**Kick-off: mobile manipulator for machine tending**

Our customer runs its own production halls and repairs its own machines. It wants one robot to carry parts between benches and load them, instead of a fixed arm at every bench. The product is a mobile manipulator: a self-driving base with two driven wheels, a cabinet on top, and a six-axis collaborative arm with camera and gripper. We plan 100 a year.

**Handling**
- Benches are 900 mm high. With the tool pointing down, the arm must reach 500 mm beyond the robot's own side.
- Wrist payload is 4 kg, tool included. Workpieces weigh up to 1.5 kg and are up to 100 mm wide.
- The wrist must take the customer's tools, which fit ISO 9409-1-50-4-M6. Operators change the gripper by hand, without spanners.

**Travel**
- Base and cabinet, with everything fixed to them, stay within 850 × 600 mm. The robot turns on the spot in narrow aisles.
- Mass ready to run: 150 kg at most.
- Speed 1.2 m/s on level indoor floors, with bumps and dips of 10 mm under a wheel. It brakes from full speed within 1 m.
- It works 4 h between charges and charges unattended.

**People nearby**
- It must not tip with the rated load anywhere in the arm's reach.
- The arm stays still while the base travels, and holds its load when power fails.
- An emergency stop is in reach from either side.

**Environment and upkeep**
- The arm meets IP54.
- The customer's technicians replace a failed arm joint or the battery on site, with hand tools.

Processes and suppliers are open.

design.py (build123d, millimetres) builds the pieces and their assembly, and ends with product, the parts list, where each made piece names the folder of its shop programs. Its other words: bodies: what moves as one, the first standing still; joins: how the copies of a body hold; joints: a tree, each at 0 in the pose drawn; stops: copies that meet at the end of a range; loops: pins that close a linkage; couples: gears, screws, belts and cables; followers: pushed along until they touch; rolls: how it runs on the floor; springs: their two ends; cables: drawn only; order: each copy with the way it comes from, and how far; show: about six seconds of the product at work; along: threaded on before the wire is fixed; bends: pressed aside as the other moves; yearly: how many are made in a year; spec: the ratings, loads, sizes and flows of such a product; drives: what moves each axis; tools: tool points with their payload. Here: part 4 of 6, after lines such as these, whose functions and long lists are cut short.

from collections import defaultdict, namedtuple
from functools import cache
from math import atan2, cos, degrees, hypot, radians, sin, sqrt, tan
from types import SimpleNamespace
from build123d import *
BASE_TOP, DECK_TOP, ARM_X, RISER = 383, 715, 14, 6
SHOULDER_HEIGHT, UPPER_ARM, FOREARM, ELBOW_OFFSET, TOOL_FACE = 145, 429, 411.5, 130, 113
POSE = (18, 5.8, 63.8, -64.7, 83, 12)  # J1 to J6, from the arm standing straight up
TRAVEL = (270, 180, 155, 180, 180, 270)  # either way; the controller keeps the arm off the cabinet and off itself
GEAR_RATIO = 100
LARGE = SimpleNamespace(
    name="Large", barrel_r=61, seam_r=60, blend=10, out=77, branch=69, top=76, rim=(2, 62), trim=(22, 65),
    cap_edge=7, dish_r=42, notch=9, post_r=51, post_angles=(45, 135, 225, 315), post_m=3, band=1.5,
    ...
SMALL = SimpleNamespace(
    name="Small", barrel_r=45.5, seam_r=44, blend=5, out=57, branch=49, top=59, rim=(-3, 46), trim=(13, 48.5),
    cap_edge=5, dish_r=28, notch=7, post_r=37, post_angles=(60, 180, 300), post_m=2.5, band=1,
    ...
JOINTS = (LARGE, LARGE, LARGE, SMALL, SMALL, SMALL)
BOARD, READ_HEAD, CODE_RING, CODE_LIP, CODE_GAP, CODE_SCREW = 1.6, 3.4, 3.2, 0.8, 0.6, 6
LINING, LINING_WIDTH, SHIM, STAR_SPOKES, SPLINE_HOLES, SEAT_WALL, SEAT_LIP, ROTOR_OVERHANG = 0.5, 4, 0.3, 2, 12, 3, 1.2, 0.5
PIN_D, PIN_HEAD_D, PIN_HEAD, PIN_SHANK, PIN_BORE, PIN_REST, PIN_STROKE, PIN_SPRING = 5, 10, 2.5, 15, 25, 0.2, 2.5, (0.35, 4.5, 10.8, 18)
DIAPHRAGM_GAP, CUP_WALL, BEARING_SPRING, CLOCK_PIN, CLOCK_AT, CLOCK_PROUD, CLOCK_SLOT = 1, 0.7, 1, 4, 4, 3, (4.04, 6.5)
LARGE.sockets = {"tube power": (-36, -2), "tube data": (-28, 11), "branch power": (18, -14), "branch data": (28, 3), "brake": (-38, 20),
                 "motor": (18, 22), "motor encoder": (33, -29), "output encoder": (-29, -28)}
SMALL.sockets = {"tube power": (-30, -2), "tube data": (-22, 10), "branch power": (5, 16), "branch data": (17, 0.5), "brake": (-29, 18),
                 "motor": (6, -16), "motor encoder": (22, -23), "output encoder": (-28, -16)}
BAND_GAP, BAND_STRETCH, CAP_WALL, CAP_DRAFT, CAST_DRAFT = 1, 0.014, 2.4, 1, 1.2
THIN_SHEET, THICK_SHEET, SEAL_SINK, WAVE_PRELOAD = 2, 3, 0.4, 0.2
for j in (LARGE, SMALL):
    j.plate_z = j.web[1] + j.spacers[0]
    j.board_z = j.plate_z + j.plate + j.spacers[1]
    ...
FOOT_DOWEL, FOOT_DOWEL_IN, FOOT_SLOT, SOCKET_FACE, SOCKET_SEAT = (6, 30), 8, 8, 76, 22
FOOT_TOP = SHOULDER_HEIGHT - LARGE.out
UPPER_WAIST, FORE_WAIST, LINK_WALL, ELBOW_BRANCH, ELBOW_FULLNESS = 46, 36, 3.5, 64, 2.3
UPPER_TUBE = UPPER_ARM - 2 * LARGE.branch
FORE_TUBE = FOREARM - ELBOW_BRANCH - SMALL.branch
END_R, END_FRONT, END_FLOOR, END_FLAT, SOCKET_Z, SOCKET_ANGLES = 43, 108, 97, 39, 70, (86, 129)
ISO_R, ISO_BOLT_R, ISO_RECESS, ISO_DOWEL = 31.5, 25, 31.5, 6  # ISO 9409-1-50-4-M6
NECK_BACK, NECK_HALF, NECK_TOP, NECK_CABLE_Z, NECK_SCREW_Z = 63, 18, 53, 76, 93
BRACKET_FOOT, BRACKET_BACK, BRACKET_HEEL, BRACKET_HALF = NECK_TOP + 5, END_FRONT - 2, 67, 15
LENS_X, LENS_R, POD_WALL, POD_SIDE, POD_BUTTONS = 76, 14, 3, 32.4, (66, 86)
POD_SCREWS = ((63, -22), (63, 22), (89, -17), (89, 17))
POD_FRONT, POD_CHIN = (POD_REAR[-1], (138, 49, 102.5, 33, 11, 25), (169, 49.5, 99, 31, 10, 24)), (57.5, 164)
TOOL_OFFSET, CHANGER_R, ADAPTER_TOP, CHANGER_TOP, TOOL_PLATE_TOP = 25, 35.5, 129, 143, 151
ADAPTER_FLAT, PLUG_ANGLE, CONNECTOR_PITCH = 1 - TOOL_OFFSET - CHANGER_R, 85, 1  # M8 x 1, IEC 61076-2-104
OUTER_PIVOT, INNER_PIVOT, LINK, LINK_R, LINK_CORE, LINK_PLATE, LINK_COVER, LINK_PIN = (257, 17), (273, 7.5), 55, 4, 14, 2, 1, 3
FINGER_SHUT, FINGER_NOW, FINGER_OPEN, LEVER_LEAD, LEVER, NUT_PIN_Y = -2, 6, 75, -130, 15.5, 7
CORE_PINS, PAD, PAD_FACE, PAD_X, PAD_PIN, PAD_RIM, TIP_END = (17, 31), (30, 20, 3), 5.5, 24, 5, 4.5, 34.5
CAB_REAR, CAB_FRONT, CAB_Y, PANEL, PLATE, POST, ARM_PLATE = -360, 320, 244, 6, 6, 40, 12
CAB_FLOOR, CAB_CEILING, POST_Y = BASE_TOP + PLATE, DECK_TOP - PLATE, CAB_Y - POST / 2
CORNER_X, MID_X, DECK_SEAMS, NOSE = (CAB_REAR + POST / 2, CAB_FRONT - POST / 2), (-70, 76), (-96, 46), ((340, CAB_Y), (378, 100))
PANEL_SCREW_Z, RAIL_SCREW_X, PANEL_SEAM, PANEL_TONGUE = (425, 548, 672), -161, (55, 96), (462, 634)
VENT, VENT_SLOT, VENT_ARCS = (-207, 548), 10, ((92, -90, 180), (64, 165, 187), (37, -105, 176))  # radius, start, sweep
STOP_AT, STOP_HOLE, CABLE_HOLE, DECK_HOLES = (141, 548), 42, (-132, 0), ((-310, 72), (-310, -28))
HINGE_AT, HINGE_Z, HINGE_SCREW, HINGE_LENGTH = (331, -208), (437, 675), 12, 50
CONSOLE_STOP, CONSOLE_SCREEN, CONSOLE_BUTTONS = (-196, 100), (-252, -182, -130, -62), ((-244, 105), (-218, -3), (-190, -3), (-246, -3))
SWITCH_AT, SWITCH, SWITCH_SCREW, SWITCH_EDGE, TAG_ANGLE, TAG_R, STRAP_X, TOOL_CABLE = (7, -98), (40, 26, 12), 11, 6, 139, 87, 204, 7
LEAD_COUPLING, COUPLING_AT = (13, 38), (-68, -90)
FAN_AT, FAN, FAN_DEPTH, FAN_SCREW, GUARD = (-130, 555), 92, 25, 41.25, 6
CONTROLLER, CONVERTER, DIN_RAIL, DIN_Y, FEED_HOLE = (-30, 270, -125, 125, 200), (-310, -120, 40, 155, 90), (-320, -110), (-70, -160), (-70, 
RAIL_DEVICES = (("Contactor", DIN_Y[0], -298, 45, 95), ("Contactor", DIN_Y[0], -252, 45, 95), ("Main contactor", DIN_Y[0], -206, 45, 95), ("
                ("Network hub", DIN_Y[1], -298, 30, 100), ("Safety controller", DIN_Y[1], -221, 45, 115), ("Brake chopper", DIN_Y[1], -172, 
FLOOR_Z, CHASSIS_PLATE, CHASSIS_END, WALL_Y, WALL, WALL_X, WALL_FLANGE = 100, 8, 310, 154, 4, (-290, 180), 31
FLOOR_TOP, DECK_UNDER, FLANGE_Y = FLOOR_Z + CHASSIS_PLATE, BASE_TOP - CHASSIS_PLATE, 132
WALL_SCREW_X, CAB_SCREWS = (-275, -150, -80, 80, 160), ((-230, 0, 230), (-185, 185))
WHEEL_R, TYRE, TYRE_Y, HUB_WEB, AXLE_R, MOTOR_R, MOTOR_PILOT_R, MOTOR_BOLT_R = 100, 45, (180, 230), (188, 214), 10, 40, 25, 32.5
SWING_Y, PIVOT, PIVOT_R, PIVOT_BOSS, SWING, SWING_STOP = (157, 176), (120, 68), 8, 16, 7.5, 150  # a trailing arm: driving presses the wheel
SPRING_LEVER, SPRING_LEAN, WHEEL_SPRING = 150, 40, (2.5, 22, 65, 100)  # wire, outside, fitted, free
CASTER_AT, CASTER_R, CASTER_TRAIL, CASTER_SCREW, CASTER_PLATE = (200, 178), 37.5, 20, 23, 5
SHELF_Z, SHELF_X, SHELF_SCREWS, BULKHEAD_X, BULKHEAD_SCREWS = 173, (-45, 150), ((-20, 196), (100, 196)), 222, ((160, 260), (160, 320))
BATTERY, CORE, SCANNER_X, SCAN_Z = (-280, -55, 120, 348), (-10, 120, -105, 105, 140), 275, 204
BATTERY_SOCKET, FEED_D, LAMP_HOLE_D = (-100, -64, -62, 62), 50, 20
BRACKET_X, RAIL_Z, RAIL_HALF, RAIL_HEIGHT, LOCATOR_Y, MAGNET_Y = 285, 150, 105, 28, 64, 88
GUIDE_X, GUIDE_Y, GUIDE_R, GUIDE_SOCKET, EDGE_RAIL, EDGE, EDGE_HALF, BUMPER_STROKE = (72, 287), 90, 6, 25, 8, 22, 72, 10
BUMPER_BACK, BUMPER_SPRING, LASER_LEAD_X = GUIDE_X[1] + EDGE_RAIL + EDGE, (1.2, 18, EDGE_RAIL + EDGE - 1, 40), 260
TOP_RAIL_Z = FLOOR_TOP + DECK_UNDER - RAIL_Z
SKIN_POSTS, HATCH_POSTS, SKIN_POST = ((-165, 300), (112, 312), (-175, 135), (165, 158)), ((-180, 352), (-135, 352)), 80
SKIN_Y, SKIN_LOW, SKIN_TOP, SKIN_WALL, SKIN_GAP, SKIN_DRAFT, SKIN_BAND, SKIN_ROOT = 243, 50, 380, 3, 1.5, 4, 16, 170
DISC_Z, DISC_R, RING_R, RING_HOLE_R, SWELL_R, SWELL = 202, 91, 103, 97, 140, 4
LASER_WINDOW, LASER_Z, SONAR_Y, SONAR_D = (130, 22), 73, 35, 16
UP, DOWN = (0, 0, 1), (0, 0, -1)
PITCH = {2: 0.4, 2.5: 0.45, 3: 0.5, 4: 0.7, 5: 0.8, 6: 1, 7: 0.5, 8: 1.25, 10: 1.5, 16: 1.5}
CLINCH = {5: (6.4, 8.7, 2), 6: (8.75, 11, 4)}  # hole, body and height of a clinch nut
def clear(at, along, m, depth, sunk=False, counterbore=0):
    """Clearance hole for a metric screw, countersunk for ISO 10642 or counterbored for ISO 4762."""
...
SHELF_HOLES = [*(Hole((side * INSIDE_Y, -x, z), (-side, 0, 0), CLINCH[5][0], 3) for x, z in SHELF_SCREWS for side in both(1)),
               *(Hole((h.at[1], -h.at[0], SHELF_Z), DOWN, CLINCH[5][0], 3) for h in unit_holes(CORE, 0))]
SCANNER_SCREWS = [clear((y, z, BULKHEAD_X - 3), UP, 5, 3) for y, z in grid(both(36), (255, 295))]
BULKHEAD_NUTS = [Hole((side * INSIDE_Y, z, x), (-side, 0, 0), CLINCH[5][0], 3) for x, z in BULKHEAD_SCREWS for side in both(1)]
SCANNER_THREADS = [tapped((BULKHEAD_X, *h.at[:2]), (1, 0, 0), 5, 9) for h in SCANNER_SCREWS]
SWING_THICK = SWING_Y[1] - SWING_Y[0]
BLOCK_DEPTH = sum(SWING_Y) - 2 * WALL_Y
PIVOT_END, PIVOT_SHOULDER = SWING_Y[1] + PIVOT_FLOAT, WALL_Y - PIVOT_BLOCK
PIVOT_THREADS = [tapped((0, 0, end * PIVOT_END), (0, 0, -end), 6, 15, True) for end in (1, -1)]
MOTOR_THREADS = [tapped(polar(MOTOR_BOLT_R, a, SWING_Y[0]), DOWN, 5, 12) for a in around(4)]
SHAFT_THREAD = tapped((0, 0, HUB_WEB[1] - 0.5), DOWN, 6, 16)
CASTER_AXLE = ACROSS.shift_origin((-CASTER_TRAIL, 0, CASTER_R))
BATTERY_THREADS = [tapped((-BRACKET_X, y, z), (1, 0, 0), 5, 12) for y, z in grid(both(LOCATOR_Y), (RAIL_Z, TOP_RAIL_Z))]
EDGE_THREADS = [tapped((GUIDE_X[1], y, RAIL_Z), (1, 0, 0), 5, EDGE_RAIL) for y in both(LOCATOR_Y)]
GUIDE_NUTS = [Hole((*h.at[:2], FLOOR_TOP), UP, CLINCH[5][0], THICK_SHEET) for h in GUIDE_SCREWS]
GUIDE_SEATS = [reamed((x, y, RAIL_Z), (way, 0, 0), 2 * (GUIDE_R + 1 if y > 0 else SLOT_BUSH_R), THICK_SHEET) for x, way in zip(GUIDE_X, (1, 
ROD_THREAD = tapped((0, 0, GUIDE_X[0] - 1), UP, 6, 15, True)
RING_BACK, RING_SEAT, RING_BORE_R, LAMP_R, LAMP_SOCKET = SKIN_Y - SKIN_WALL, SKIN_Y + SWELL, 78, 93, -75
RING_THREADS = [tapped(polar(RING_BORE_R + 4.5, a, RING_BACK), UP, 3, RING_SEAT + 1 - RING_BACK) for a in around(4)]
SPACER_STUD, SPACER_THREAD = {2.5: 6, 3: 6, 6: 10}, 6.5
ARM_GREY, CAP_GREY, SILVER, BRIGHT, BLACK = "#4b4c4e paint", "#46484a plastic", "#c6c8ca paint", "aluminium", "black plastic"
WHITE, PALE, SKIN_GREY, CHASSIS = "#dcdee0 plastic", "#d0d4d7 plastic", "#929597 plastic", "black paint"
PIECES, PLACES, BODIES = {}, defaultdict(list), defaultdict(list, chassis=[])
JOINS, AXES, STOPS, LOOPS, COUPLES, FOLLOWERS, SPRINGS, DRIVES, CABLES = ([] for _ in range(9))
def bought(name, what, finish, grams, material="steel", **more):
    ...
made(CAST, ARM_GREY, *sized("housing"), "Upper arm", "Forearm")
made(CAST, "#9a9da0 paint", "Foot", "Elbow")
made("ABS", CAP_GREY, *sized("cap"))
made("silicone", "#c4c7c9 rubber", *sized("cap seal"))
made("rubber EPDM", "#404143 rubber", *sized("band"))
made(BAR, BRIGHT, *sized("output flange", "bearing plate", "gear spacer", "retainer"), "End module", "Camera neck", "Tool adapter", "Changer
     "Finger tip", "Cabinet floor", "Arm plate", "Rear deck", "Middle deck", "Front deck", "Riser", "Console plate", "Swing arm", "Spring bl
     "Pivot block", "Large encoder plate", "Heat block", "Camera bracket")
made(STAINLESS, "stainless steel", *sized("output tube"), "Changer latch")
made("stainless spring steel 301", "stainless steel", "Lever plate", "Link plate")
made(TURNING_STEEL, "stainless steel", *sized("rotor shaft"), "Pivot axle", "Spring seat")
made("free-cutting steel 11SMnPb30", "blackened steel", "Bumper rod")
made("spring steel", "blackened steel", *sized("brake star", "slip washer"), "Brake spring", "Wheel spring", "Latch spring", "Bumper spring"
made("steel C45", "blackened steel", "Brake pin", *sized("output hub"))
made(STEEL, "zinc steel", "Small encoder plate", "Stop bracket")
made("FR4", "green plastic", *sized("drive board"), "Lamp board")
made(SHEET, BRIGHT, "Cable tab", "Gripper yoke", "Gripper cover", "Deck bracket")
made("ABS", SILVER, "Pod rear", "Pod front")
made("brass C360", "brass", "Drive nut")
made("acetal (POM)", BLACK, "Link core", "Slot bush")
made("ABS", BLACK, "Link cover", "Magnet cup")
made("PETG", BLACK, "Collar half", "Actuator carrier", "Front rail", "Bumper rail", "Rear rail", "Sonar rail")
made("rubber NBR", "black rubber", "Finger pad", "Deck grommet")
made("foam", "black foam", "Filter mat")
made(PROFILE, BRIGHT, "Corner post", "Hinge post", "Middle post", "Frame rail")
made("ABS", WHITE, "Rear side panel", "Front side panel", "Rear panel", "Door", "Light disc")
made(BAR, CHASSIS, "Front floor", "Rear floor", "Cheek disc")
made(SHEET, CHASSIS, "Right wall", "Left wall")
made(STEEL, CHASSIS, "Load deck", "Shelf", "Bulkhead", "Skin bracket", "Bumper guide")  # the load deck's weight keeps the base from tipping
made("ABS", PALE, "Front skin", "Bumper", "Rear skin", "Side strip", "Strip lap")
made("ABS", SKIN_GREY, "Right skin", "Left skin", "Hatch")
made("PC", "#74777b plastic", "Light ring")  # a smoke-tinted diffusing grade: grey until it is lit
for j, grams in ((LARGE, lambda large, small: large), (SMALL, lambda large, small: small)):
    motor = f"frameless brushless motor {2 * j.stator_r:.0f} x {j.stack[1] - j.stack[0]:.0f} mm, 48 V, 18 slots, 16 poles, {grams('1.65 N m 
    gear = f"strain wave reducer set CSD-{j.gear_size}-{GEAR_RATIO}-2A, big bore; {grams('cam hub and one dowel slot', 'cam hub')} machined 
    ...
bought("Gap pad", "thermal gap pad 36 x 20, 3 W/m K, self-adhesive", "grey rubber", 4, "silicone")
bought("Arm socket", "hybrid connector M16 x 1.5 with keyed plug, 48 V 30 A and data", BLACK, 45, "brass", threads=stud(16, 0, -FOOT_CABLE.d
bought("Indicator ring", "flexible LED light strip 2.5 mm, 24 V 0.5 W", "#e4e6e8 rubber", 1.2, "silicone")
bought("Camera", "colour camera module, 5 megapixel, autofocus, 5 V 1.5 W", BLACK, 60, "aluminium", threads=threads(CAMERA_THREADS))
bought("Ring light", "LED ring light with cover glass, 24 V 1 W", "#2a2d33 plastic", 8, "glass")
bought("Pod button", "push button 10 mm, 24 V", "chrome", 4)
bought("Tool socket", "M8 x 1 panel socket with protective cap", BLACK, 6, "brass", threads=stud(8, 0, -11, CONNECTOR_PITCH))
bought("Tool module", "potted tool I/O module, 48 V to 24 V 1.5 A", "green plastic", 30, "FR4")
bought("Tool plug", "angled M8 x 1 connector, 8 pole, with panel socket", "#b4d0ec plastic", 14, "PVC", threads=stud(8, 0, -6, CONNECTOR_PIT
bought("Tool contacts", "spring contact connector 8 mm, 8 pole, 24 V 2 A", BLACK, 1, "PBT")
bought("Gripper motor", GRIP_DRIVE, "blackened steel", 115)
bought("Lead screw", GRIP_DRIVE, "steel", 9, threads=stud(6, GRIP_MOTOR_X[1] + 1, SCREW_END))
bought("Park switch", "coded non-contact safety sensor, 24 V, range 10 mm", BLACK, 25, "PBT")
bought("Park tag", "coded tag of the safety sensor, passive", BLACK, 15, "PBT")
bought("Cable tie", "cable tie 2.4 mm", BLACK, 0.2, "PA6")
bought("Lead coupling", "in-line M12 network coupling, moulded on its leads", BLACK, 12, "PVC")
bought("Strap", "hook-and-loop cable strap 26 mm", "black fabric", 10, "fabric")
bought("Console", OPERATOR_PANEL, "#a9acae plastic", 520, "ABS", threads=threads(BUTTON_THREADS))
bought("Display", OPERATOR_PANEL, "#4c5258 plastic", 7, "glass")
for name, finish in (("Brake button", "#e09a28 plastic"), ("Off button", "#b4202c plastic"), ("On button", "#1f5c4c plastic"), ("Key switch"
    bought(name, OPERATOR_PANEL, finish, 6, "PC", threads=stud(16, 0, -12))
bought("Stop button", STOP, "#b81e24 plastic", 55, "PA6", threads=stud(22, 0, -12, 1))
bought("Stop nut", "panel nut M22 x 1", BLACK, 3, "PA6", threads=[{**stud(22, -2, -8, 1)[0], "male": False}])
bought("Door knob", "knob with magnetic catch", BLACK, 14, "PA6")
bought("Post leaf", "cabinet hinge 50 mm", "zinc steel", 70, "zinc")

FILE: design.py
bought("Door leaf", "cabinet hinge 50 mm", "zinc steel", 45, "zinc", threads=threads(DOOR_LEAF_HOLES))
bought("Fan", "fan 92 x 25, 24 V 3 W", BLACK, 100, "PBT", threads=threads(FAN_THREADS))
bought("Fan guard", "finger guard 92 mm", BLACK, 25, "ABS")
bought("Arm controller", "arm controller, DC version, 48 V 1300 W peak, with two-channel stop inputs, safe limits and a safe position output", "#3a3c3e paint", 13500)
bought("Converter", "DC/DC converter 24 V to 48 V 1500 W", BRIGHT, 3000, "aluminium")
bought("DIN rail", "top-hat rail 35 x 7.5, EN 60715", "zinc steel", 70)
bought("Fuse holder", "DIN rail clip-on fuse holder with 63 A fuse", "light grey plastic", 130, "PA6")
bought("Contactor", "DIN rail clip-on DC contactor 48 V 40 A, coil 24 V", "grey plastic", 480, "PA6")
bought("Main contactor", "DIN rail clip-on DC contactor 30 V 80 A with precharge, coil 24 V", "grey plastic", 520, "PA6")
bought("Brake chopper", "DIN rail clip-on brake chopper for 48 V with its resistor, cuts in at 52 V, 1 kJ a stop", BRIGHT, 400, "aluminium")
bought("Safety controller", "DIN rail clip-on safety controller 24 V, 8 two-channel inputs, 6 separately timed two-channel outputs", "yellow plastic", 290, "PA6")
bought("Isolator", "battery isolator switch 48 V 100 A with removable key", BLACK, 130, "PA6", threads=stud(22, 0, 14, 1))
bought("Isolator nut", "panel nut M22 x 1 for the isolator", BLACK, 3, "PA6", threads=[{**stud(22, PANEL, PANEL + 6, 1)[0], "male": False}])
bought("Network hub", "DIN rail clip-on Ethernet hub, 5 ports, 24 V 3 W", "blue plastic", 220, "PA6")
WHEEL_DRIVE = "brushless motor with planetary gear 20:1, encoder and brake, 24 V 250 W"
bought("Wheel motor", WHEEL_DRIVE, CHASSIS, 3100, threads=threads(MOTOR_THREADS))
bought("Wheel shaft", WHEEL_DRIVE, "steel", 230, threads=threads([SHAFT_THREAD]))
bought("Key", "parallel key DIN 6885 A 6 x 6 x 22", "steel", 6)
bought("End washer", "shaft end washer 6.6 x 28 x 3", "zinc steel", 14)
bought("Tyre", "foam-filled tyre 200 x 50, non-marking", "#6a6d6c rubber", 850, "rubber")
bought("Pivot bush", "flanged bronze bush 16 x 20 x 20", "bronze", 26, "bronze")
CASTER = "swivel castor 75 mm, 80 kg"
bought("Caster plate", CASTER, "zinc steel", 130)
bought("Caster fork", CASTER, "blackened steel", 230)
bought("Caster wheel", CASTER, "black rubber", 150, "PA6")
bought("Battery", "LiFePO4 battery 25.6 V 72 Ah with protection, thermistor and 80 A fuse", "#26282a plastic", 19000, "ABS", threads=threads(BATTERY_THREADS))
bought("Battery socket", "blind-mate battery connector with sprung contacts, 3 mm of float, 30 V 100 A", BLACK, 160, "PA6")
bought("Base controller", "navigation controller with two 24 V 30 A motor drivers, two-channel safe stop 1 and safe torque off, gyroscope and radio", CHASSIS, 4200, "aluminium")
bought("Scanner", "safety laser scanner 240 degrees, 24 V 6 W", BLACK, 1200, "aluminium", threads=threads(SCANNER_THREADS))
bought("Low laser", "laser scanner, 24 V 3 W", BLACK, 160, "PC")
bought("Charge contacts", "docking contact block, 30 V 25 A", BLACK, 220, "PA6")
SAFETY_EDGE = "pressure-sensitive safety edge on its rail, 24 V, 4 mm to switch and 8 mm of overtravel"
bought("Edge rail", SAFETY_EDGE, BRIGHT, 70, "aluminium", threads=threads(EDGE_THREADS))
bought("Safety edge", SAFETY_EDGE, "black rubber", 50, "rubber EPDM")
bought("Guide bush", "flanged polymer bush 12 x 14 x 7", "grey plastic", 1, "acetal (POM)")
bought("Stop sleeve", "steel spacer sleeve 12 x 15 x 19", "zinc steel", 9)
bought("Sonar", "ultrasonic sensor 16 mm, 24 V", BLACK, 12, "PBT")
PIECES.update({"Magnet": {"bought": "MAGNET 12x3"}, "Insert": {"bought": "INSERT M3x6"}, **{f"Clinch nut M{m}": {"bought": f"CLINCH M{m}"} for m in CLINCH},
               **{f"Nut M{m}": {"bought": f"ISO4032 M{m}"} for m in (4, 5, 6)}})
# Every screw, spacer and nut in metal is set with medium thread locker.
SCREW_STANDARDS = {"Cap": "ISO4762", "Button": "ISO7380", "Sunk": "ISO10642", "Set": "ISO4026"}


# ================================================================ places, and the order of assembly
HERE = Location()
PX, NX, PY, NY = (1, 0, 0), (-1, 0, 0), (0, 1, 0), (0, -1, 0)


def spot(frame, *point):
    return [round(v, 4) for v in (frame * Pos(*point)).position]


def way(frame, direction):
    return [round(v, 6) for v in ((frame * Pos(*direction)).position - frame.position).normalized()]


def copy_of(name, body, place):
    PLACES[name].append(place)
    BODIES[body].append(f"{name}-{len(PLACES[name])}")
    return BODIES[body][-1]


def copies(name, piece):
    return [place * piece for place in PLACES[name]]


def axis(name, on, moves, frame, direction=UP, kind="hinge", **more):
    AXES.append({"name": name, "type": kind, "on": on, "moves": moves, "at": spot(frame, 0, 0, 0), "axis": way(frame, direction), **more})


def cable(d, *runs, finish="black rubber"):
    """Each run is a body, a frame, and points in that frame: x, y, z, and the cable's direction there if it is fixed."""
    points = [(body, Vector(spot(frame, *p[:3])), p[3:] and way(frame, p[3])) for body, frame, *run in runs for p in run]
    through = []
    for k, (body, at, direction) in enumerate(points):
        direction = direction or way(HERE, tuple((points[k + 1][1] - at).normalized() + (at - points[k - 1][1]).normalized()))
        through.append([body, list(at), direction])
    CABLES.append({"d": d, "finish": finish, "through": through})


class Steps(list):
    """Steps of assembly for pieces that are placed in one frame, on one body unless another is named."""

    def __init__(self, frame=HERE, body="chassis"):
        super().__init__()
        self.frame, self.body = frame, body

    def put(self, names, source, travel):
        self.append({"put": list(names), "from": way(self.frame, source), "travel": travel})

    def come_along(self, *moves):
        """Gives the last step more moves, further out: each a direction and a travel."""
        step = self[-1]
        step["path"] = [list(Vector(step.pop("from")) * step.pop("travel")), *(list(Vector(way(self.frame, source)) * travel) for source, travel in moves)]

    def part(self, name, place=HERE, body=None):
        return copy_of(name, body or self.body, self.frame * place)

    def fit(self, name, source, travel, place=HERE, body=None, **joins):
        copy = self.part(name, place, body)
        self.put([copy], source, travel)
        JOINS.extend([copy, other, how] for how, other in joins.items())
        return copy

    def fit_all(self, name, source, travel, places, body=None, **joins):
        names = [self.part(name, place, body) for place in places]
        self.put(names, source, travel)
        JOINS.extend([copy, other, how] for copy in names for how, other in joins.items())
        return names

    def screws(self, kind, m, length, holes, place=HERE, body=None, lift=0, finish="zinc steel", travel=0):
        name, rows = f"{kind} screw M{m}x{length}", defaultdict(list)
        PIECES[name] = {"bought": f"{SCREW_STANDARDS[kind]} M{m}x{length}", "finish": finish}
        for hole in holes:
            seat = Vector(hole.at) + Vector(hole.along) * ((hole.counterbore or (0, 0))[1] - lift)
            rows[tuple(way(place, tuple(-Vector(hole.along))))].append(place * Plane(seat, z_dir=-Vector(hole.along)).location)
        return [copy for source, places in rows.items() for copy in self.fit_all(name, source, travel or length + m + 6, places, body)]

    def dowels(self, d, length, source, places, body=None, travel=None, **joins):
        PIECES[f"Dowel {d}x{length}"] = {"bought": f"ISO2338 {d}x{length}"}
        return self.fit_all(f"Dowel {d}x{length}", source, travel or length + 10, places, body, **joins)

    def spacers(self, m, length, source, places, metal="steel"):
        name, (finish, weight) = f"Spacer M{m}x{length}", {"steel": ("zinc steel" if m < 6 else "blackened steel", 0.019), "aluminium": (BRIGHT, 0.0065)}[metal]
        bought(name, f"{metal} hexagon spacer M{m} x {length}, male and female", finish, round(weight * m * m * length, 1), metal,
               threads=stud(m, 0, -SPACER_STUD[m]) + threads([tapped((0, 0, length), DOWN, m, SPACER_THREAD)]))
        return self.fit_all(name, source, 70, places)

    def clock_pin(self, j, on, spigot):
        hole = clock_hole(j, on)
        self.dowels(CLOCK_PIN, j.ring_length, tuple(on.x_dir), [Plane(hole.at, z_dir=hole.along).offset(-CLOCK_PROUD).location], press=spigot)

    def clinch_nuts(self, m, holes, sheet, place=HERE):
        """One behind each hole."""
        for hole in holes:
            behind = place * Plane(hole.at, z_dir=hole.along).offset(hole.depth).location
            self.fit(f"Clinch nut M{m}", way(behind, UP), 15, behind, press=sheet)

    def grommet(self, hole_d, length, at, source, seat, body=None):
        name = f"Grommet {hole_d:g}x{length}"
        bought(name, f"slit push-in cable grommet for a {hole_d:g} mm hole", "black rubber", round(0.004 * hole_d * (length + 2), 1), "rubber EPDM")
        self.fit(name, source, length + 25, Plane(at, z_dir=source).location, body, press=seat)

    def wrap(self, name, place, how, body=None, **joins):
        copy = self.part(name, place, body)
        self.append({"put": [copy], "in_place": how})
        JOINS.extend([copy, other, join] for join, other in joins.items())
        return copy

    def group(self, name, steps, source, travel):
        self.append({"group": name, "steps": list(steps)})
        self.put([f"@{name}"], source, travel)

def build_drive(order, side, name, wall):
    """One sprung drive wheel; side is -1 on the right and 1 on the left."""
    out, inward, arm_body, wheel_body = (0, side, 0), (0, -side, 0), f"{name} swing arm", f"{name} wheel"
    outward = lambda x, z: Plane((x, 0, z), PX, out).location
    hub, pivot, spring_y = outward(0, WHEEL_R), outward(*PIVOT), side * sum(SWING_Y) / 2
    foot, head = (Vector(x, spring_y, z) for x, z in (by_spring(0), by_spring(WHEEL_SPRING[2])))
    rising, falling = tuple((head - foot).normalized()), tuple((foot - head).normalized())
    block_copy = order.fit("Spring block", out, 40, Plane(head, rising, NY).offset(-BLOCK_DEPTH / 2).location)
    order.screws("Cap", 6, 16, [clear((x, side * INSIDE_Y, z), out, 6, WALL) for x, z in BLOCK_SCREWS])
    fixed_seat = Plane(head, PY, falling).location
    order.fit("Spring seat", falling, 20, fixed_seat, press=block_copy)

    unit = Steps(body=arm_body)
    arm = unit.fit("Swing arm", out, 40, ACROSS.offset(-spring_y - SWING_THICK / 2).location)
    unit.fit("Pivot bush", inward, 30, pivot * Pos(0, 0, SWING_Y[0]) * Rot(180, 0, 0), press=arm)
    pin, = unit.dowels(8, 28, out, [outward(PIVOT[0], SWING_STOP) * Pos(0, 0, SWING_Y[1] - 28)], press=arm)
    unit.fit("Spring seat", rising, 40, Plane(foot, PY, rising).location, press=arm)
    motor, shaft = unit.part("Wheel motor", hub), unit.part("Wheel shaft", hub, wheel_body)
    unit.put([motor, shaft], inward, 70)
    unit.screws("Cap", 5, 30, MOTOR_THREADS, hub, lift=SWING_THICK)
    unit.fit("Key", PX, 15, hub, wheel_body)
    wheel = Steps(hub, wheel_body)
    wheel.fit("Tyre", UP, 60, glue=wheel.fit("Wheel hub", UP, 60))
    unit.group(wheel_body, wheel, out, 60)
    unit.fit("End washer", out, 30, hub * Pos(0, 0, HUB_WEB[1]), wheel_body)
    unit.screws("Cap", 6, 16, [SHAFT_THREAD], hub, wheel_body, lift=3.5)
    order.group(f"{name} drive", unit, out, 160)
    order.fit("End washer", out, 30, pivot * Pos(0, 0, PIVOT_END))
    order.screws("Cap", 6, 16, PIVOT_THREADS[:1], pivot, lift=3)
    spring = order.fit("Wheel spring", out, 60, fixed_seat)

    axis(f"{name} suspension", "chassis", arm_body, Pos(PIVOT[0], spring_y, PIVOT[1]), PY, range=[-SWING, SWING])
    axis(wheel_body, arm_body, wheel_body, Pos(0, spring_y, WHEEL_R), PY)
    STOPS.extend({"joint": f"{name} suspension", "at": end, "between": [pin, wall]} for end in both(SWING))
    SPRINGS.append({"copy": spring, "from": [arm_body, list(foot)], "to": ["chassis", list(head)]})
    DRIVES.append({"joint": wheel_body, "by": [motor, shaft], "rated": 16, "peak": 40, "speed": 775, "brake": True})


POST_COPIES = {}
REAR, OVERHEAD = Rot(0, 0, 180), Pos(0, 0, FLOOR_TOP + DECK_UNDER) * Rot(180, 0, 0)


def build_base(order):
    order.fit("Front floor", UP, 20)
    walls = {}
    for side, name in ((-1, "Right wall"), (1, "Left wall")):
        unit = Steps()
        walls[side] = unit.fit(name, UP, 20, Plane((0, side * WALL_Y, 0), UP, (0, -side, 0)).location)
        unit.fit_all("Clinch nut M6", DOWN, 15, [Pos(x, side * FLANGE_Y, DECK_UNDER - WALL) * Rot(180, 0, 0) for x in WALL_SCREW_X], press=walls[side])
        out, inward = (0, side, 0), (0, -side, 0)
        unit.grommet(LAMP_HOLE_D, WALL, (LAMP_HOLE[0], side * WALL_Y, LAMP_HOLE[1]), out, walls[side])
        for x, z in SKIN_POSTS + HATCH_POSTS:
            POST_COPIES[side, x, z], = unit.spacers(6, SKIN_POST, out, [Plane((x, side * WALL_Y, z), PX, out).location])
        unit.fit_all("Nut M6", inward, 15, [Plane((x, side * INSIDE_Y, z), PX, inward).location for x, z in SKIN_POSTS + HATCH_POSTS])
        order.group(name.lower(), unit, out, 100)
        if side < 0:
            rear_floor = order.fit("Rear floor", DOWN, 20, REAR)
        order.screws("Cap", 6, 12, [clear((x, side * FLANGE_Y, FLOOR_TOP + WALL), DOWN, 6, WALL) for x in WALL_SCREW_X], travel=60)
    unit = Steps()
    unit.fit("Pivot axle", PY, 50, Plane((PIVOT[0], 0, PIVOT[1]), PX, PY).location)
    for source, y in ((NY, PIVOT_SHOULDER), (PY, -WALL_Y)):
        unit.fit("Pivot block", source, 50, ACROSS.offset(y).location)
    order.group("pivot", unit, DOWN, 20)
    order.screws("Cap", 6, 16, PIVOT_SCREWS)
    for k, (x, y) in enumerate(grid(both(CASTER_AT[0]), both(CASTER_AT[1])), 1):
        at, fork, wheel = Pos(x, y, 0), f"caster {k}", f"caster wheel {k}"
        order.put([order.part("Caster plate", at), order.part("Caster fork", at, fork), order.part("Caster wheel", at * CASTER_AXLE.location, wheel)], DOWN, 20)
        order.screws("Cap", 6, 12, caster_holes(), at)
        axis(fork, "chassis", fork, at * Pos(0, 0, 90))
        axis(wheel, fork, wheel, at * CASTER_AXLE.location, DOWN)
    for name, end in (("Low laser", HERE), ("Charge contacts", REAR)):
        order.fit(name, DOWN, 20, end)
        order.screws("Cap", 5, 10, BELLY_HOLES, end)
    build_drive(order, -1, "right", walls[-1])
    build_drive(order, 1, "left", walls[1])
    wall_screws = lambda spots: [clear((x, side * WALL_Y, z), (0, -side, 0), 5, WALL) for side in both(1) for x, z in spots]
    unit = Steps()
    unit.clinch_nuts(5, SHELF_HOLES, unit.fit("Shelf", UP, 20, Rot(0, 0, 90)), Rot(0, 0, 90))
    unit.fit("Base controller", UP, 50)
    unit.screws("Cap", 5, 8, unit_holes(CORE, SHELF_Z))
    order.group("control shelf", unit, PX, 260)
    order.screws("Cap", 5, 10, wall_screws(SHELF_SCREWS))
    unit = Steps()
    unit.clinch_nuts(5, BULKHEAD_NUTS, unit.fit("Bulkhead", PX, 20, ALONG_X.location), ALONG_X.location)
    unit.fit("Scanner", PX, 30)
    unit.screws("Cap", 5, 10, SCANNER_SCREWS, ALONG_X.location)
    order.group("scanner", unit, PX, 100)
    order.screws("Cap", 5, 10, wall_screws(BULKHEAD_SCREWS))
    unit = Steps()
    unit.fit("Load deck", UP, 30)
    unit.fit("Battery socket", DOWN, 20)
    unit.screws("Cap", 5, 25, SOCKET_SCREWS)
    order.group("load deck", unit, UP, 40)
    order.screws("Sunk", 6, 16, DECK_SCREWS)
    order.fit("Battery", NX, 280, rests=rear_floor)  # it slides in from the rear under its socket, and the rear skin brackets are screwed to it
    for place in (OVERHEAD, REAR, REAR * OVERHEAD):
        unit = Steps(place)
        unit.fit("Skin bracket", PX, 20)
        if place is OVERHEAD:
            unit.screws("Cap", 5, 10, LOCATOR_HOLES)
            unit.fit_all("Nut M5", NX, 15, [Plane((BRACKET_X, *h.at[1:]), z_dir=NX).location for h in LOCATOR_HOLES])
        order.group(f"skin bracket {len(PLACES['Skin bracket'])}", unit, way(place, PX), 70)
        order.screws("Button", 5, 8, BRACKET_HOLES, place)
    order.screws("Cap", 5, 10, BATTERY_THREADS, lift=2)


def build_bumper(order):
    """It slides in as one unit, and four screws hold it from below. The rail is glued to the rods while their bushes hold them in line."""
    unit, shell, rod_places = Steps(), Steps(body="bumper"), [Plane((0, y, RAIL_Z), z_dir=PX).location for y in both(GUIDE_Y)]
    guide = unit.fit("Bumper guide", UP, 20)
    unit.clinch_nuts(5, GUIDE_NUTS, guide)
    bushes = [unit.fit("Guide bush" if h.at[1] > 0 else "Slot bush", (-h.along[0], 0, 0), 20, Plane(h.at, PY, -Vector(h.along)).location, press=guide) for h in GUIDE_SEATS]
    unit.put([unit.part("Edge rail"), unit.part("Safety edge")], PX, 30)
    unit.screws("Cap", 5, 10, EDGE_THREADS, lift=THICK_SHEET)
    bar = shell.fit("Bumper rail", NX, 200, glue=shell.fit("Bumper", PX, 20))
    for at in rod_places:
        rod = unit.fit("Bumper rod", PX, 260, at, "bumper", glue=bar)
        washer = unit.fit("End washer", NX, 20, at * Pos(0, 0, ROD_THREAD.at[2] - 3), "bumper")
        unit.screws("Cap", 6, 16, [ROD_THREAD], at, "bumper", lift=3)
        sleeve = unit.fit("Stop sleeve", PX, 60, at, "bumper", glue=rod)
        spring = unit.fit("Bumper spring", PX, 70, at * Pos(0, 0, BUMPER_BACK - BUMPER_SPRING[2]))
        SPRINGS.append({"copy": spring, "from": ["chassis", spot(at, 0, 0, BUMPER_BACK - BUMPER_SPRING[2])], "to": ["bumper", spot(at, 0, 0, BUMPER_BACK)]})
    unit.group("bumper shell", shell, PX, 130)
    order.group("bumper", unit, PX, 300)
    order.screws("Cap", 5, 16, GUIDE_SCREWS)
    axis("bumper", "chassis", "bumper", Pos(sum(GUIDE_X) / 2, GUIDE_Y, RAIL_Z), NX, "slide", range=[0, BUMPER_STROKE])
    STOPS.extend([{"joint": "bumper", "at": 0, "between": [washer, bushes[1]]}, {"joint": "bumper", "at": BUMPER_STROKE, "between": [sleeve, bushes[3]]}])


def build_skins(order):
    """The skins hang on magnets, and are located by the spacers' ends and by screw heads."""
    def rail(unit, name, skin, z):
        bar = unit.fit(name, NX, 200, glue=skin)
        return bar, unit.fit_all("Magnet", NX, 20, [Plane((BRACKET_X + 2, y, z), z_dir=PX).location for y in both(MAGNET_Y)], glue=bar)

    unit = Steps()
    JOINS.extend([magnet, "Skin bracket-1", "magnet"] for magnet in rail(unit, "Front rail", unit.fit("Front skin", PX, 20), TOP_RAIL_Z)[1])
    order.group("front skin", unit, PX, 220)
    unit = Steps(REAR)
    skin = unit.fit("Rear skin", PX, 20)
    JOINS.extend([magnet, "Skin bracket-3", "magnet"] for magnet in rail(unit, "Rear rail", skin, TOP_RAIL_Z)[1])
    bar, magnets = rail(unit, "Sonar rail", skin, RAIL_Z)
    JOINS.extend([magnet, "Skin bracket-2", "magnet"] for magnet in magnets)
    unit.fit_all("Sonar", PX, 40, [Plane((0, y, RAIL_Z), z_dir=PX).location for y in both(SONAR_Y)], glue=bar)
    order.group("rear skin", unit, NX, 220)
    for side, hand in ((-1, "Right"), (1, "Left")):
        out, inward = (0, side, 0), (0, -side, 0)
        facing = lambda x, z, y, direction=out: Plane((x, side * y, z), PX, direction).location
        for name, posts, place in ((f"{hand} skin", SKIN_POSTS, HERE), ("Hatch", HATCH_POSTS, Pos(0, (side > 0) * (2 * SKIN_Y - SKIN_WALL), 0))):
            unit = Steps()
            skin = unit.fit(name, out, 20, place)
            for x, z in posts:
                cup = unit.fit("Magnet cup", inward, 20, facing(x, z, RING_BACK, inward), glue=skin)
                unit.fit("Magnet", inward, 20, facing(x, z, WALL_Y + SKIN_POST), glue=cup, magnet=POST_COPIES[side, x, z])
            if posts is SKIN_POSTS:
                lap = unit.fit("Strip lap", inward, 20, Pos(0, side * (RING_BACK - SKIN_WALL / 2), 0), glue=skin)
                unit.fit("Side strip", out, 20, Pos(0, side * (RING_BACK + SKIN_WALL / 2), 0), glue=lap)
                light = facing(0, DISC_Z, 0)
                light_ring = unit.fit("Light ring", out, 30, light, glue=skin)
                unit.fit("Light disc", out, 20, facing(0, DISC_Z, RING_SEAT + 1), glue=light_ring)
                unit.fit("Lamp board", inward, 30, facing(0, DISC_Z, RING_BACK - BOARD))
                unit.screws("Button", 3, 8, RING_THREADS, light, lift=BOARD)
            order.group(f"{hand} {name.split()[-1]}".lower(), unit, out, 50)


def stop_button(steps, place, sheet=THIN_SHEET):
    steps.fit("Stop button", way(place, UP), 50, place)
    steps.fit("Stop nut", way(place, DOWN), 50, place * Pos(0, 0, THIN_SHEET - sheet))


def build_cabinet(order):
    frame = Steps()
    frame.fit("Cabinet floor", UP, 20)
    turns = ((CORNER_X[0], -POST_Y, 180), (CORNER_X[0], POST_Y, 90), (CORNER_X[1], POST_Y, 0))
    frame.fit_all("Corner post", UP, 20, [Pos(x, y, CAB_FLOOR) * Rot(0, 0, turn) for x, y, turn in turns])
    frame.fit("Hinge post", UP, 20, Pos(CORNER_X[1], -POST_Y, CAB_FLOOR))
    frame.fit_all("Middle post", UP, 20, [Pos(x, y, CAB_FLOOR) for x, y in grid(MID_X, both(POST_Y))])
    frame.screws("Sunk", 6, 25, POST_BOLTS)
    frame.fit_all("Frame rail", UP, 20, [Pos(RAIL_X[0] + 0.5, y, CAB_FLOOR + POST / 2) * ALONG_X.location for y in both(POST_Y)])
    frame.screws("Sunk", 6, 16, RAIL_BOLTS)
    for side in both(1):
        out = (0, side, 0)
        bracket = Plane((MID_X[1] + POST / 2, side * CAB_Y, STOP_AT[1]), PX, out).location
        frame.fit("Stop bracket", out, 40, bracket)
        frame.screws("Cap", 5, 10, STOP_BRACKET_HOLES, bracket)
        stop_button(frame, Plane((STOP_AT[0], side * CAB_Y, STOP_AT[1]), PX, out).location, THICK_SHEET)
    order.group("cabinet frame", frame, UP, 30)
    order.screws("Cap", 8, 16, CAB_BOLTS)
    order.grommet(FEED_D, PLATE + CHASSIS_PLATE, (*FEED_HOLE, CAB_FLOOR), UP, "Cabinet floor-1")
    for name, size in (("Arm controller", CONTROLLER), ("Converter", CONVERTER)):
        order.fit(name, UP, 340)
        order.screws("Cap", 5, 8, unit_holes(size, CAB_FLOOR))
    for group, rail_y in zip(("power rail", "control rail"), DIN_Y):
        unit = Steps()
        rail = unit.fit("DIN rail", UP, 20, Pos(0, rail_y, 0))
        for name, y, x, *_ in RAIL_DEVICES:
            if y == rail_y:
                unit.fit(name, PX, 220, Pos(x, y, CAB_FLOOR), clamp=rail)
        order.group(group, unit, UP, 340)
    order.screws("Button", 5, 6, DIN_HOLES)
    order.fit("Arm plate", UP, 30)
    order.screws("Sunk", 6, 30, ARM_PLATE_BOLTS)
    unit = Steps()
    unit.fit("Deck grommet", DOWN, 20, Pos(*CABLE_HOLE, CAB_CEILING), glue=unit.fit("Rear deck", UP, 20))
    order.group("rear deck", unit, UP, 20)
    for name in ("Middle deck", "Front deck"):
        order.fit(name, UP, 20)
    order.screws("Sunk", 6, 25, CORNER_BOLTS)
    order.screws("Sunk", 5, 16, DECK_BOLTS)
    order.fit("Console plate", UP, 20)
    order.screws("Button", 4, 10, CONSOLE_PLATE_HOLES)
    unit = Steps()
    buttons = [unit.part(name, Pos(x, y, DECK_TOP + 5)) for name, (x, y) in zip(("Brake button", "Off button", "On button", "Key switch"), CONSOLE_BUTTONS)]
    console, display = unit.part("Console"), unit.part("Display")
    unit.put([console, display, *buttons], UP, 20)
    JOINS.append([display, console, "glue"])
    stop_button(unit, Pos(*CONSOLE_STOP, DECK_TOP + 5))
    order.group("operator panel", unit, UP, 60)
    order.screws("Button", 3, 6, CONSOLE_HOLES)
    for side in both(1):
        out, inward, panel = (0, side, 0), (0, -side, 0), ACROSS.offset(-side * (CAB_Y + PANEL / 2) - PANEL / 2).location
        unit = Steps()
        unit.fit("Filter mat", inward, 20, Plane((VENT[0], side * CAB_Y, VENT[1]), PX, inward).location, glue=unit.fit("Rear side panel", out, 20, panel))
        order.group(f"vent panel {len(PLACES['Filter mat'])}", unit, out, 30)
        order.fit("Front side panel", out, 40, panel)
        order.screws("Button", 5, 16, [clear((x, side * (CAB_Y + PANEL), z), inward, 5, PANEL) for x, z in REAR_SIDE_SCREWS + FRONT_SIDE_SCREWS], finish="white paint")
    unit = Steps()
    unit.fit("Rear panel", NX, 20)
    for name, source in (("Isolator", PX), ("Isolator nut", NX)):
        unit.fit(name, source, 40, Plane(ISOLATOR_HOLE.at, z_dir=NX).location)
    unit.fit("Fan", PX, 20, FAN_PLANE.location)
    for source, place, length in ((NX, Pos(0, 0, -PANEL), 20), (PX, Pos(0, 0, FAN_DEPTH) * Rot(180, 0, 0), 12)):
        unit.fit("Fan guard", source, 20, FAN_PLANE.location * place)
        unit.screws("Button", 4, length, GUARD_HOLES, FAN_PLANE.location * place)
    order.group("rear panel", unit, NX, 50)
    order.screws("Button", 5, 16, REAR_PANEL_HOLES, finish="white paint")

    catch = Plane((CAB_FRONT, POST_Y, PANEL_SCREW_Z[1]), z_dir=PX)
    strike, = order.screws("Set", 5, 10, [tapped(tuple(catch.origin), NX, 5, 10)])
    unit, hinges = Steps(body="door"), [Pos(*HINGE_AT, z) for z in HINGE_Z]
    knob = unit.fit("Door knob", PX, 20, catch.location, glue=unit.fit("Door", PX, 20))
    for hinge in hinges:
        unit.put([unit.part("Door leaf", hinge), unit.part("Post leaf", hinge, "chassis")], PX, 30)
        unit.screws("Button", 4, 10, DOOR_LEAF_HOLES, hinge, lift=PANEL)
    order.group("door", unit, PX, 90)
    for hinge in hinges:
        order.screws("Cap", 5, 16, POST_LEAF_HOLES, hinge)
    axis("door", "chassis", "door", hinges[0], DOWN, range=[0, 180], holds_by=[knob, strike])  # the magnet in the knob pulls on the steel screw
    STOPS.append({"joint": "door", "at": 180, "between": ["Door leaf-1", "Post leaf-1"]})


def build_module(n, frame, flange_frame, body, output_body):
    """Joint n, complete but for its cap. The housing belongs to body, the output flange to output_body."""
    j, rotor_body, brake_body, pin_body = JOINTS[n - 1], f"J{n} rotor", f"J{n} brake", f"J{n} brake pin"
    steps, deep, turn = Steps(frame, body), j.out + j.top, frame.inverse() * flange_frame
    named = lambda name: f"{j.name} {name}"
    fit = lambda name, source, *more, **joins: steps.fit(named(name), source, deep, *more, **joins)
    posts = lambda z: [Pos(polar(j.post_r, a, z)) * Rot(0, 0, a) for a in j.post_angles]

    casting = fit("housing", UP)
    steps.clock_pin(j, ALONG_X.offset(j.branch), casting)
    stator = fit("stator", DOWN, glue=casting)
    fit("bearing spring", DOWN)

    def bearing(unit, z):
        """Both are sealed. Each ring is pressed home by its own face; the rear outer ring slides in the casting."""
        rings = unit.part(named("bearing inner ring"), Pos(0, 0, z), rotor_body), unit.part(named("bearing outer ring"), Pos(0, 0, z), body)
        unit.put(rings, UP, 40)
        JOINS.append([rings[0], shaft, "press"])
        return rings[1]

    unit, front = Steps(frame, rotor_body), Steps(frame, body)
    shaft = unit.fit(named("rotor shaft"), UP, 20)
    rotor = unit.fit(named("rotor"), DOWN, 60, glue=shaft)
    bearing(unit, j.rear_bearing)
    seat = front.fit(named("bearing plate"), UP, 20)
    JOINS.append([bearing(front, j.front_bearing), seat, "press"])
    front.fit(named("snap ring"), UP, 20, snap=seat)
    unit.group(f"J{n} front bearing", front, DOWN, 60)
    cam = unit.fit(named("wave generator"), DOWN, 60, press=shaft)
    unit.fit(named("circlip"), DOWN, 60, Pos(0, 0, j.hub_end - clip_grooves(j)[1][2]), snap=shaft)
    steps.dowels(j.dowel, 16, DOWN, [Pos(j.gear_circle_r, 0, j.shoulder - 11)], travel=deep, press=casting)
    steps.group(rotor_body, unit, DOWN, deep)  # the casting is warmed by 60 K for bearing plate and gear, which opens its bore by 0.1 or more
    unit = Steps(frame, body)  # both splines are meshed on the bench, in plain view and in a ring gauge of the casting's bore
    unit.fit(named("gear spacer"), UP, 20)
    inner_ring = unit.part(named("roller inner ring"), turn, output_body)
    unit.put([unit.part(named("roller outer ring")), inner_ring], DOWN, 30)
    unit.fit(named("output hub"), UP, 40, turn, output_body, press=inner_ring)
    cup = unit.fit(named("flexspline"), UP, 40, turn, output_body)
    unit.screws("Cap", j.cup_m, j.cup_length, flexspline_holes(j), turn, output_body, travel=40)
    unit.fit(named("circular spline"), UP, 20)
    unit.screws("Cap", j.gear_m, j.spline_length, spline_holes(j, spline_angles(j)))
    steps.group(f"J{n} gear", unit, DOWN, deep)  # the cam enters last, while the rotor is turned slowly
    holder = fit("retainer", DOWN)
    steps.screws("Cap", j.gear_m, j.gear_length, retainer_holes(j))
    fit("lip seal", DOWN, press=holder)
    unit = Steps(flange_frame, output_body)
    flange = unit.fit(named("output flange"), UP, 20)
    unit.dowels(*j.hub_dowel, UP, [Pos(x, 0, j.socket - j.out) for x in both(j.hub_circle_r)], press=flange)
    unit.fit(named("nose seal"), UP, 30, press=flange)
    tube = unit.fit(named("output tube"), UP, 40, glue=flange)
    steps.group(f"J{n} output", unit, DOWN, deep)
    steps.screws("Cap", j.hub_m, j.hub_length, hub_holes(j), turn, output_body)

    brake = Pos(polar(j.pin_r, j.pin_angle, 0))
    spring_top, plate_top = j.web[1] + PIN_REST - PIN_SHANK, j.plate_z + j.plate
    spring = steps.fit("Brake spring", UP, deep, brake * Pos(0, 0, spring_top - PIN_SPRING[2]))
    pin = steps.fit("Brake pin", UP, deep, brake * Pos(0, 0, j.web[1] + PIN_REST), pin_body)

    def lined_washer(name, face, z):
        unit = Steps(frame, rotor_body)
        washer = unit.fit(named("slip washer"), UP, 20, Pos(0, 0, z - j.washer if face is UP else z + LINING))
        unit.fit(named("brake lining"), face, 20, Pos(0, 0, z), glue=washer)
        steps.group(f"J{n} {name} washer", unit, UP, deep)

    lined_washer("lower", UP, j.star[0] - LINING)
    fit("brake star", UP, HERE, rotor_body)  # it turns with the rotor by friction alone, up to 2.2 N m (small: 0.5)
    lined_washer("upper", DOWN, j.star[1])
    fit("wave washer", UP, HERE, rotor_body)
    fit("shim", UP, HERE, rotor_body)
    fit("circlip", UP, HERE, rotor_body, snap=shaft)
    fit("motor code ring", UP, HERE, rotor_body)
    steps.screws("Set", 2, CODE_SCREW, [code_screw(j, j.end_r, j.shaft_end)], body=rotor_body, lift=j.flat + CODE_SCREW - j.code_r)
    steps.spacers(j.post_m, j.spacers[0], UP, posts(j.web[1]), "aluminium" if j is LARGE else "steel")
    unit = Steps(frame, body)
    unit.fit(named("tube bush"), UP, 20, Pos(0, 0, plate_top), press=unit.fit(named("encoder plate"), UP, 20))
    if j is LARGE:
        unit.fit("Gap pad", UP, 20, glue=unit.fit("Heat block", UP, 20))
        unit.screws("Button", 3, 8, HEAT_BLOCK_SCREWS)
    unit.fit(named("motor read head"), DOWN, 20)
    unit.fit(named("output read head"), UP, 20)
    unit.screws("Cap", 2, 8, output_head_holes(j))
    coil, plunger = unit.part(named("solenoid"), brake * Pos(0, 0, plate_top)), unit.part(named("plunger"), brake * Pos(0, 0, plate_top), brake_body)
    unit.put([coil, plunger], UP, 40)
    steps.group(f"J{n} encoder plate", unit, UP, deep)
    between_posts = Rot(0, 0, 24)
    fit("output code ring", UP, between_posts, output_body)
    steps.screws("Set", 2, CODE_SCREW, [code_screw(j, j.tube[0] / 2, j.tube_end)], between_posts, output_body, lift=j.tube[0] / 2 + CODE_SCREW - j.code_r)
    for seat, z, source in ((tube, j.tube_end + CODE_LIP, UP), (flange, j.socket - j.out, DOWN)):
        steps.grommet(j.tube[0] - 2 * j.tube[1], 5, (0, 0, z), source, seat, output_body)
    steps.spacers(j.post_m, j.spacers[1], UP, posts(plate_top))
    fit("drive board", UP, Pos(0, 0, j.board_z))
    steps.spacers(j.post_m, j.spacers[2], UP, posts(j.board_z + BOARD))

    housing_turns = n <= 2  # J1 and J2 ride on their own output
    on, moves = (output_body, body) if housing_turns else (body, output_body)
    sense = UP if n in (1, 4) else DOWN
    axis(f"J{n}", on, moves, frame * Pos(0, 0, j.roller_face), sense, range=[-TRAVEL[n - 1] - POSE[n - 1], TRAVEL[n - 1] - POSE[n - 1]])
    axis(rotor_body, body, rotor_body, frame, sense)
    axis(brake_body, body, brake_body, frame * brake * Pos(0, 0, plate_top), kind="slide", range=[0, PIN_STROKE])  # drawn released, under power
    axis(pin_body, body, pin_body, frame * brake * Pos(0, 0, j.web[1] - PIN_SHANK / 2), kind="slide", range=[0, PIN_STROKE])
    FOLLOWERS.append({"joint": pin_body, "between": [pin, plunger], "toward": 1})
    COUPLES.append({"follows": rotor_body, "drive": f"J{n}", "ratio": GEAR_RATIO if housing_turns else -GEAR_RATIO, "between": [cam, cup], "unit": True})
    STOPS.extend({"joint": brake_body, "at": end, "between": [plunger, coil]} for end in (0, PIN_STROKE))
    SPRINGS.append({"copy": spring, "from": [body, spot(frame * brake, 0, 0, spring_top - PIN_SPRING[2])], "to": [pin_body, spot(frame * brake, 0, 0, spring_top)]})
    DRIVES.extend([{"joint": f"J{n}", "by": [stator, rotor], "rated": j.rated, "peak": j.peak, "speed": j.speed, "brake": True},
                   {"joint": brake_body, "by": [coil, plunger], "rated": 2, "peak": j.kick, "speed": 100}])
    return steps


def branch_of(frame, j):
    """The frame of the output flange that sits on a module's branch."""
    return frame * ALONG_X.offset(j.branch + j.out).location


LINKS = ("chassis", "shoulder", "upper arm", "forearm", "wrist 1", "wrist 2", "hand")
FOOT_AT = Pos(ARM_X, 0, DECK_TOP + RISER)
J1 = FOOT_AT * Pos(0, 0, SHOULDER_HEIGHT) * Rot(0, 0, POSE[0] - 90)
J2 = branch_of(J1, LARGE) * Rot(0, 0, 90 - POSE[1])
J3 = J2 * Pos(UPPER_ARM, 0, 0) * Rot(0, 0, 180)

ELBOW = J3 * Pos(0, 0, -ELBOW_OFFSET) * Rot(0, 0, 180 - POSE[2])
J4 = ELBOW * Pos(FOREARM, 0, 0) * Rot(0, 180, 0)
J5 = J4 * Rot(0, 0, POSE[3] - 90) * branch_of(HERE, SMALL).inverse()
J6 = J5 * Rot(0, 0, -POSE[4] - 90) * branch_of(HERE, SMALL).inverse()
HAND = J6 * Rot(0, 180, 0) * Rot(0, 0, POSE[5])
TOOL = HAND * Pos(-TOOL_OFFSET, 0, 0)
GRIPPER = TOOL * Plane((0, 0, 0), UP, NX).location
MODULES = ((J1, "shoulder"), (J2, "upper arm"), (J3, "upper arm"), (J4, "forearm"), (J5, "wrist 1"), (J6, "wrist 2"))
COLLAR_AT = J2 * Pos(0, 0, BAND_GAP - LARGE.out) * Rot(0, 0, TAG_ANGLE)
STRAP_AT = ELBOW * ALONG_X.offset(STRAP_X).location * Rot(0, 0, 232)
PARK_SWITCH = DECK_BRACKET_AT * Plane((0, 0, SWITCH_Z), NY, NX).location
COUPLING = Pos(*COUPLING_AT, DECK_TOP + LEAD_COUPLING[0] / 2) * ALONG_X.location
TOOL_PLUG = Plane(PLUG_HOLE.at, polar(1, PLUG_ANGLE - 90, 0), polar(1, PLUG_ANGLE, 0)).location
TAB_AT = HAND * Plane((ADAPTER_FLAT, 0, 0), NY, NX).location


def build_arm(order):
    def couple(j, mouth, body):
        """Screws and band of the socket whose mouth lies at z = 0 of this frame."""
        order.screws("Sunk", j.ring_m, j.ring_length, socket_holes(j, j.ring_at), mouth, body)
        order.wrap(f"{j.name} band", mouth, "opened", body)

    def module(n, flange_frame):
        frame, body = MODULES[n - 1]
        return build_module(n, frame, flange_frame, body, LINKS[n - 1] if n <= 2 else LINKS[n])

    def link(name, j, mouth, length, body):
        order.fit(name, way(mouth, UP), 30, mouth, body)
        couple(j, mouth, body)
        return j, mouth * Pos(0, 0, length) * Rot(180, 0, 0), body

    mouth = lambda flange_frame, j: flange_frame * Pos(0, 0, -j.out)
    flanges = (FOOT_AT * Pos(0, 0, SHOULDER_HEIGHT), branch_of(J1, LARGE), ELBOW * Pos(0, 0, ELBOW_OFFSET), branch_of(J5, SMALL), branch_of(J6, SMALL), HAND * Rot(180, 0, 0))
    order.dowels(*FOOT_DOWEL, UP, [FOOT_AT * Pos(*h.at[:2], FOOT_DOWEL_IN - FOOT_DOWEL[1]) for h in FOOT_DOWEL_HOLES], press="Arm plate-1")
    order.fit("Riser", UP, 20, Pos(ARM_X, 0, DECK_TOP))
    unit = Steps(FOOT_AT)
    unit.clock_pin(LARGE, Plane.XY.offset(FOOT_TOP), unit.fit("Foot", UP, 20))
    order.group("foot", unit, UP, 20)
    order.screws("Cap", 10, 35, foot_bolt_holes(), FOOT_AT)
    order.fit("Arm socket", NX, 40, FOOT_AT * Plane(FOOT_CABLE.at, z_dir=NX).location)
    for n in (1, 2):
        order.group(f"J{n}", module(n, flanges[n - 1]), way(flanges[n - 1], UP), 40)
        couple(LARGE, mouth(flanges[n - 1], LARGE), LINKS[n - 1])
    socket = link("Upper arm", LARGE, J2 * ALONG_X.offset(LARGE.branch).location, UPPER_TUBE, "upper arm")
    for n in (3, 4, 5, 6):
        j = JOINTS[n - 1]
        order.group(f"J{n}", module(n, flanges[n - 1]), way(MODULES[n - 1][0], NX), 40)
        couple(*socket)
        socket = j, mouth(flanges[n - 1], j), LINKS[n]
        if n == 3:
            unit = Steps(ELBOW, "forearm")
            elbow = unit.fit("Elbow", DOWN, 30)
            unit.clock_pin(LARGE, Plane.XY.offset(ELBOW_FACE), elbow)
            unit.clock_pin(SMALL, ALONG_X.offset(ELBOW_BRANCH), elbow)
            order.group("elbow", unit, way(ELBOW, DOWN), 30)
            couple(*socket)
            socket = link("Forearm", SMALL, ELBOW * ALONG_X.offset(ELBOW_BRANCH).location, FORE_TUBE, "forearm")
    order.group("end module", build_end_module(), way(HAND, UP), 40)
    couple(*socket)
    for j, (frame, body) in zip(JOINTS, MODULES):  # the caps go on once the leads are plugged in
        unit = Steps(frame, body)
        unit.fit(f"{j.name} cap seal", UP, j.top, Pos(0, 0, -SEAL_SINK))
        unit.fit(f"{j.name} cap", UP, j.top)
        unit.screws("Button", j.post_m, 8, [clear(polar(j.post_r, a, j.post_top + CAP_WALL), DOWN, j.post_m, CAP_WALL) for a in j.post_angles])
        order.extend(unit)
    order.extend(build_camera())
    order.extend(build_tool())
    order.wrap("Strap", STRAP_AT, "wound", "forearm", tie="Forearm-1")  # it closes by hook and loop


def build_end_module():
    steps = Steps(HAND, "hand")
    end = steps.fit("End module", UP, 20)
    steps.clock_pin(SMALL, END_SPIGOT, end)
    steps.fit("Tool module", DOWN, 60, glue=end)
    steps.wrap("Indicator ring", HERE, "wound", glue=end)
    for a in SOCKET_ANGLES:
        steps.fit("Tool socket", polar(1, a, 0), 20, Plane(polar(END_R, a, SOCKET_Z), z_dir=polar(1, a, 0)).location)
    steps.dowels(ISO_DOWEL, 12, UP, [Pos(ISO_BOLT_R, 0, TOOL_FACE - 6)], press=end)
    return steps


def build_camera():
    steps, rear, front, camera = (Steps(HAND, "hand") for _ in range(4))
    steps.fit("Camera neck", PX, 20)
    camera.grommet(12, BRACKET_FOOT - NECK_TOP, (BRACKET_FOOT, 0, NECK_CABLE_Z), PX, camera.fit("Camera bracket", UP, 20))
    camera.fit("Camera", UP, 20)
    camera.screws("Button", 3, 8, CAMERA_HOLES)
    steps.group("camera", camera, PX, 20)
    steps.screws("Cap", 4, 25, BRACKET_FOOT_HOLES)
    shell = rear.fit("Pod rear", UP, 20)
    rear.fit_all("Insert", UP, 20, [Pos(x, y, BRACKET_BACK) for x, y in POD_SCREWS], press=shell)  # melted in with a hot tip
    for plane in pod_buttons():
        rear.fit("Pod button", tuple(plane.z_dir), 20, plane.location, glue=shell)
    steps.group("pod rear", rear, DOWN, 70)
    front.fit("Ring light", DOWN, 80, Pos(LENS_X, 0, POD_FRONT[-1][0]), glue=front.fit("Pod front", UP, 20))
    steps.group("pod front", front, UP, 80)
    steps.screws("Cap", 3, 60, POD_HOLES)
    return steps


def build_finger(side, name):
    """One parallelogram with its finger tip."""
    outer, inner, tip = (f"{name} {link}" for link in ("outer link", "inner link", "finger"))
    frame = GRIPPER * Rot(90 - 90 * side, 0, 0)
    steps, reach = Steps(frame, tip), Pos(polar(LINK, FINGER_NOW, 0))
    tip_at = reach * Pos(*INNER_PIVOT, 0)
    finger = steps.fit("Finger tip", UP, 20, tip_at)
    steps.dowels(LINK_PIN, 20, UP, [tip_at * Pos(x, y, -10) for x, y in TIP_PINS], press=finger)
    steps.dowels(4, 8, PY, [tip_at * Plane((PAD_X + x, 1.5 - PAD_FACE, 0), z_dir=PY).location for x in both(PAD_PIN)], press=finger)
    steps.fit("Finger pad", NY, 20, tip_at * Plane((PAD_X, -PAD_FACE, 0), PX, PY).location, glue=finger)
    for body, pivot, plate_name in ((outer, OUTER_PIVOT, "Lever plate"), (inner, INNER_PIVOT, "Link plate")):
        at = Pos(*pivot, 0) * Rot(0, 0, FINGER_NOW)
        plates = [steps.fit(plate_name, DOWN, 20, at * Pos(0, 0, -LINK_CORE / 2 - LINK_PLATE), body)]
        pins = steps.dowels(2, 18, UP, [at * Pos(x, 0, -9) for x in CORE_PINS], body, press=plates[0])
        steps.fit("Link core", UP, 30, at, body, press=pins[0])
        plates.append(steps.fit(plate_name, UP, 20, at * Pos(0, 0, LINK_CORE / 2), body))
        JOINS.extend([pin, plates[1], "press"] for pin in pins)
        for link_plate_copy, z in zip(plates, both(1)):
            steps.fit("Link cover", (0, 0, z), 20, at * Pos(0, 0, z * (LINK_CORE / 2 + LINK_PLATE + LINK_COVER / 2) - LINK_COVER / 2), body, glue=link_plate_copy)
        axis(body, "hand", body, frame * at)
    axis(tip, outer, tip, frame * reach * Pos(*OUTER_PIVOT, 0))
    LOOPS.extend([{"between": [inner, tip], "at": spot(frame * tip_at, 0, 0, 0), "axis": way(frame, UP)},
                  {"between": [outer, "grip nut"], "type": "slot", "at": spot(frame, nut_x(FINGER_NOW), NUT_PIN_Y, 0), "axis": way(frame, UP),
                   "along": way(frame, polar(1, FINGER_NOW + LEVER_LEAD, 0))}])
    return steps


NUT_RANGE = [round(nut_x(finger) - nut_x(FINGER_NOW), 3) for finger in (FINGER_SHUT, FINGER_OPEN)]
GRIP_SHUT, GRIP_OPEN = (-360 * travel / PITCH[6] for travel in NUT_RANGE)
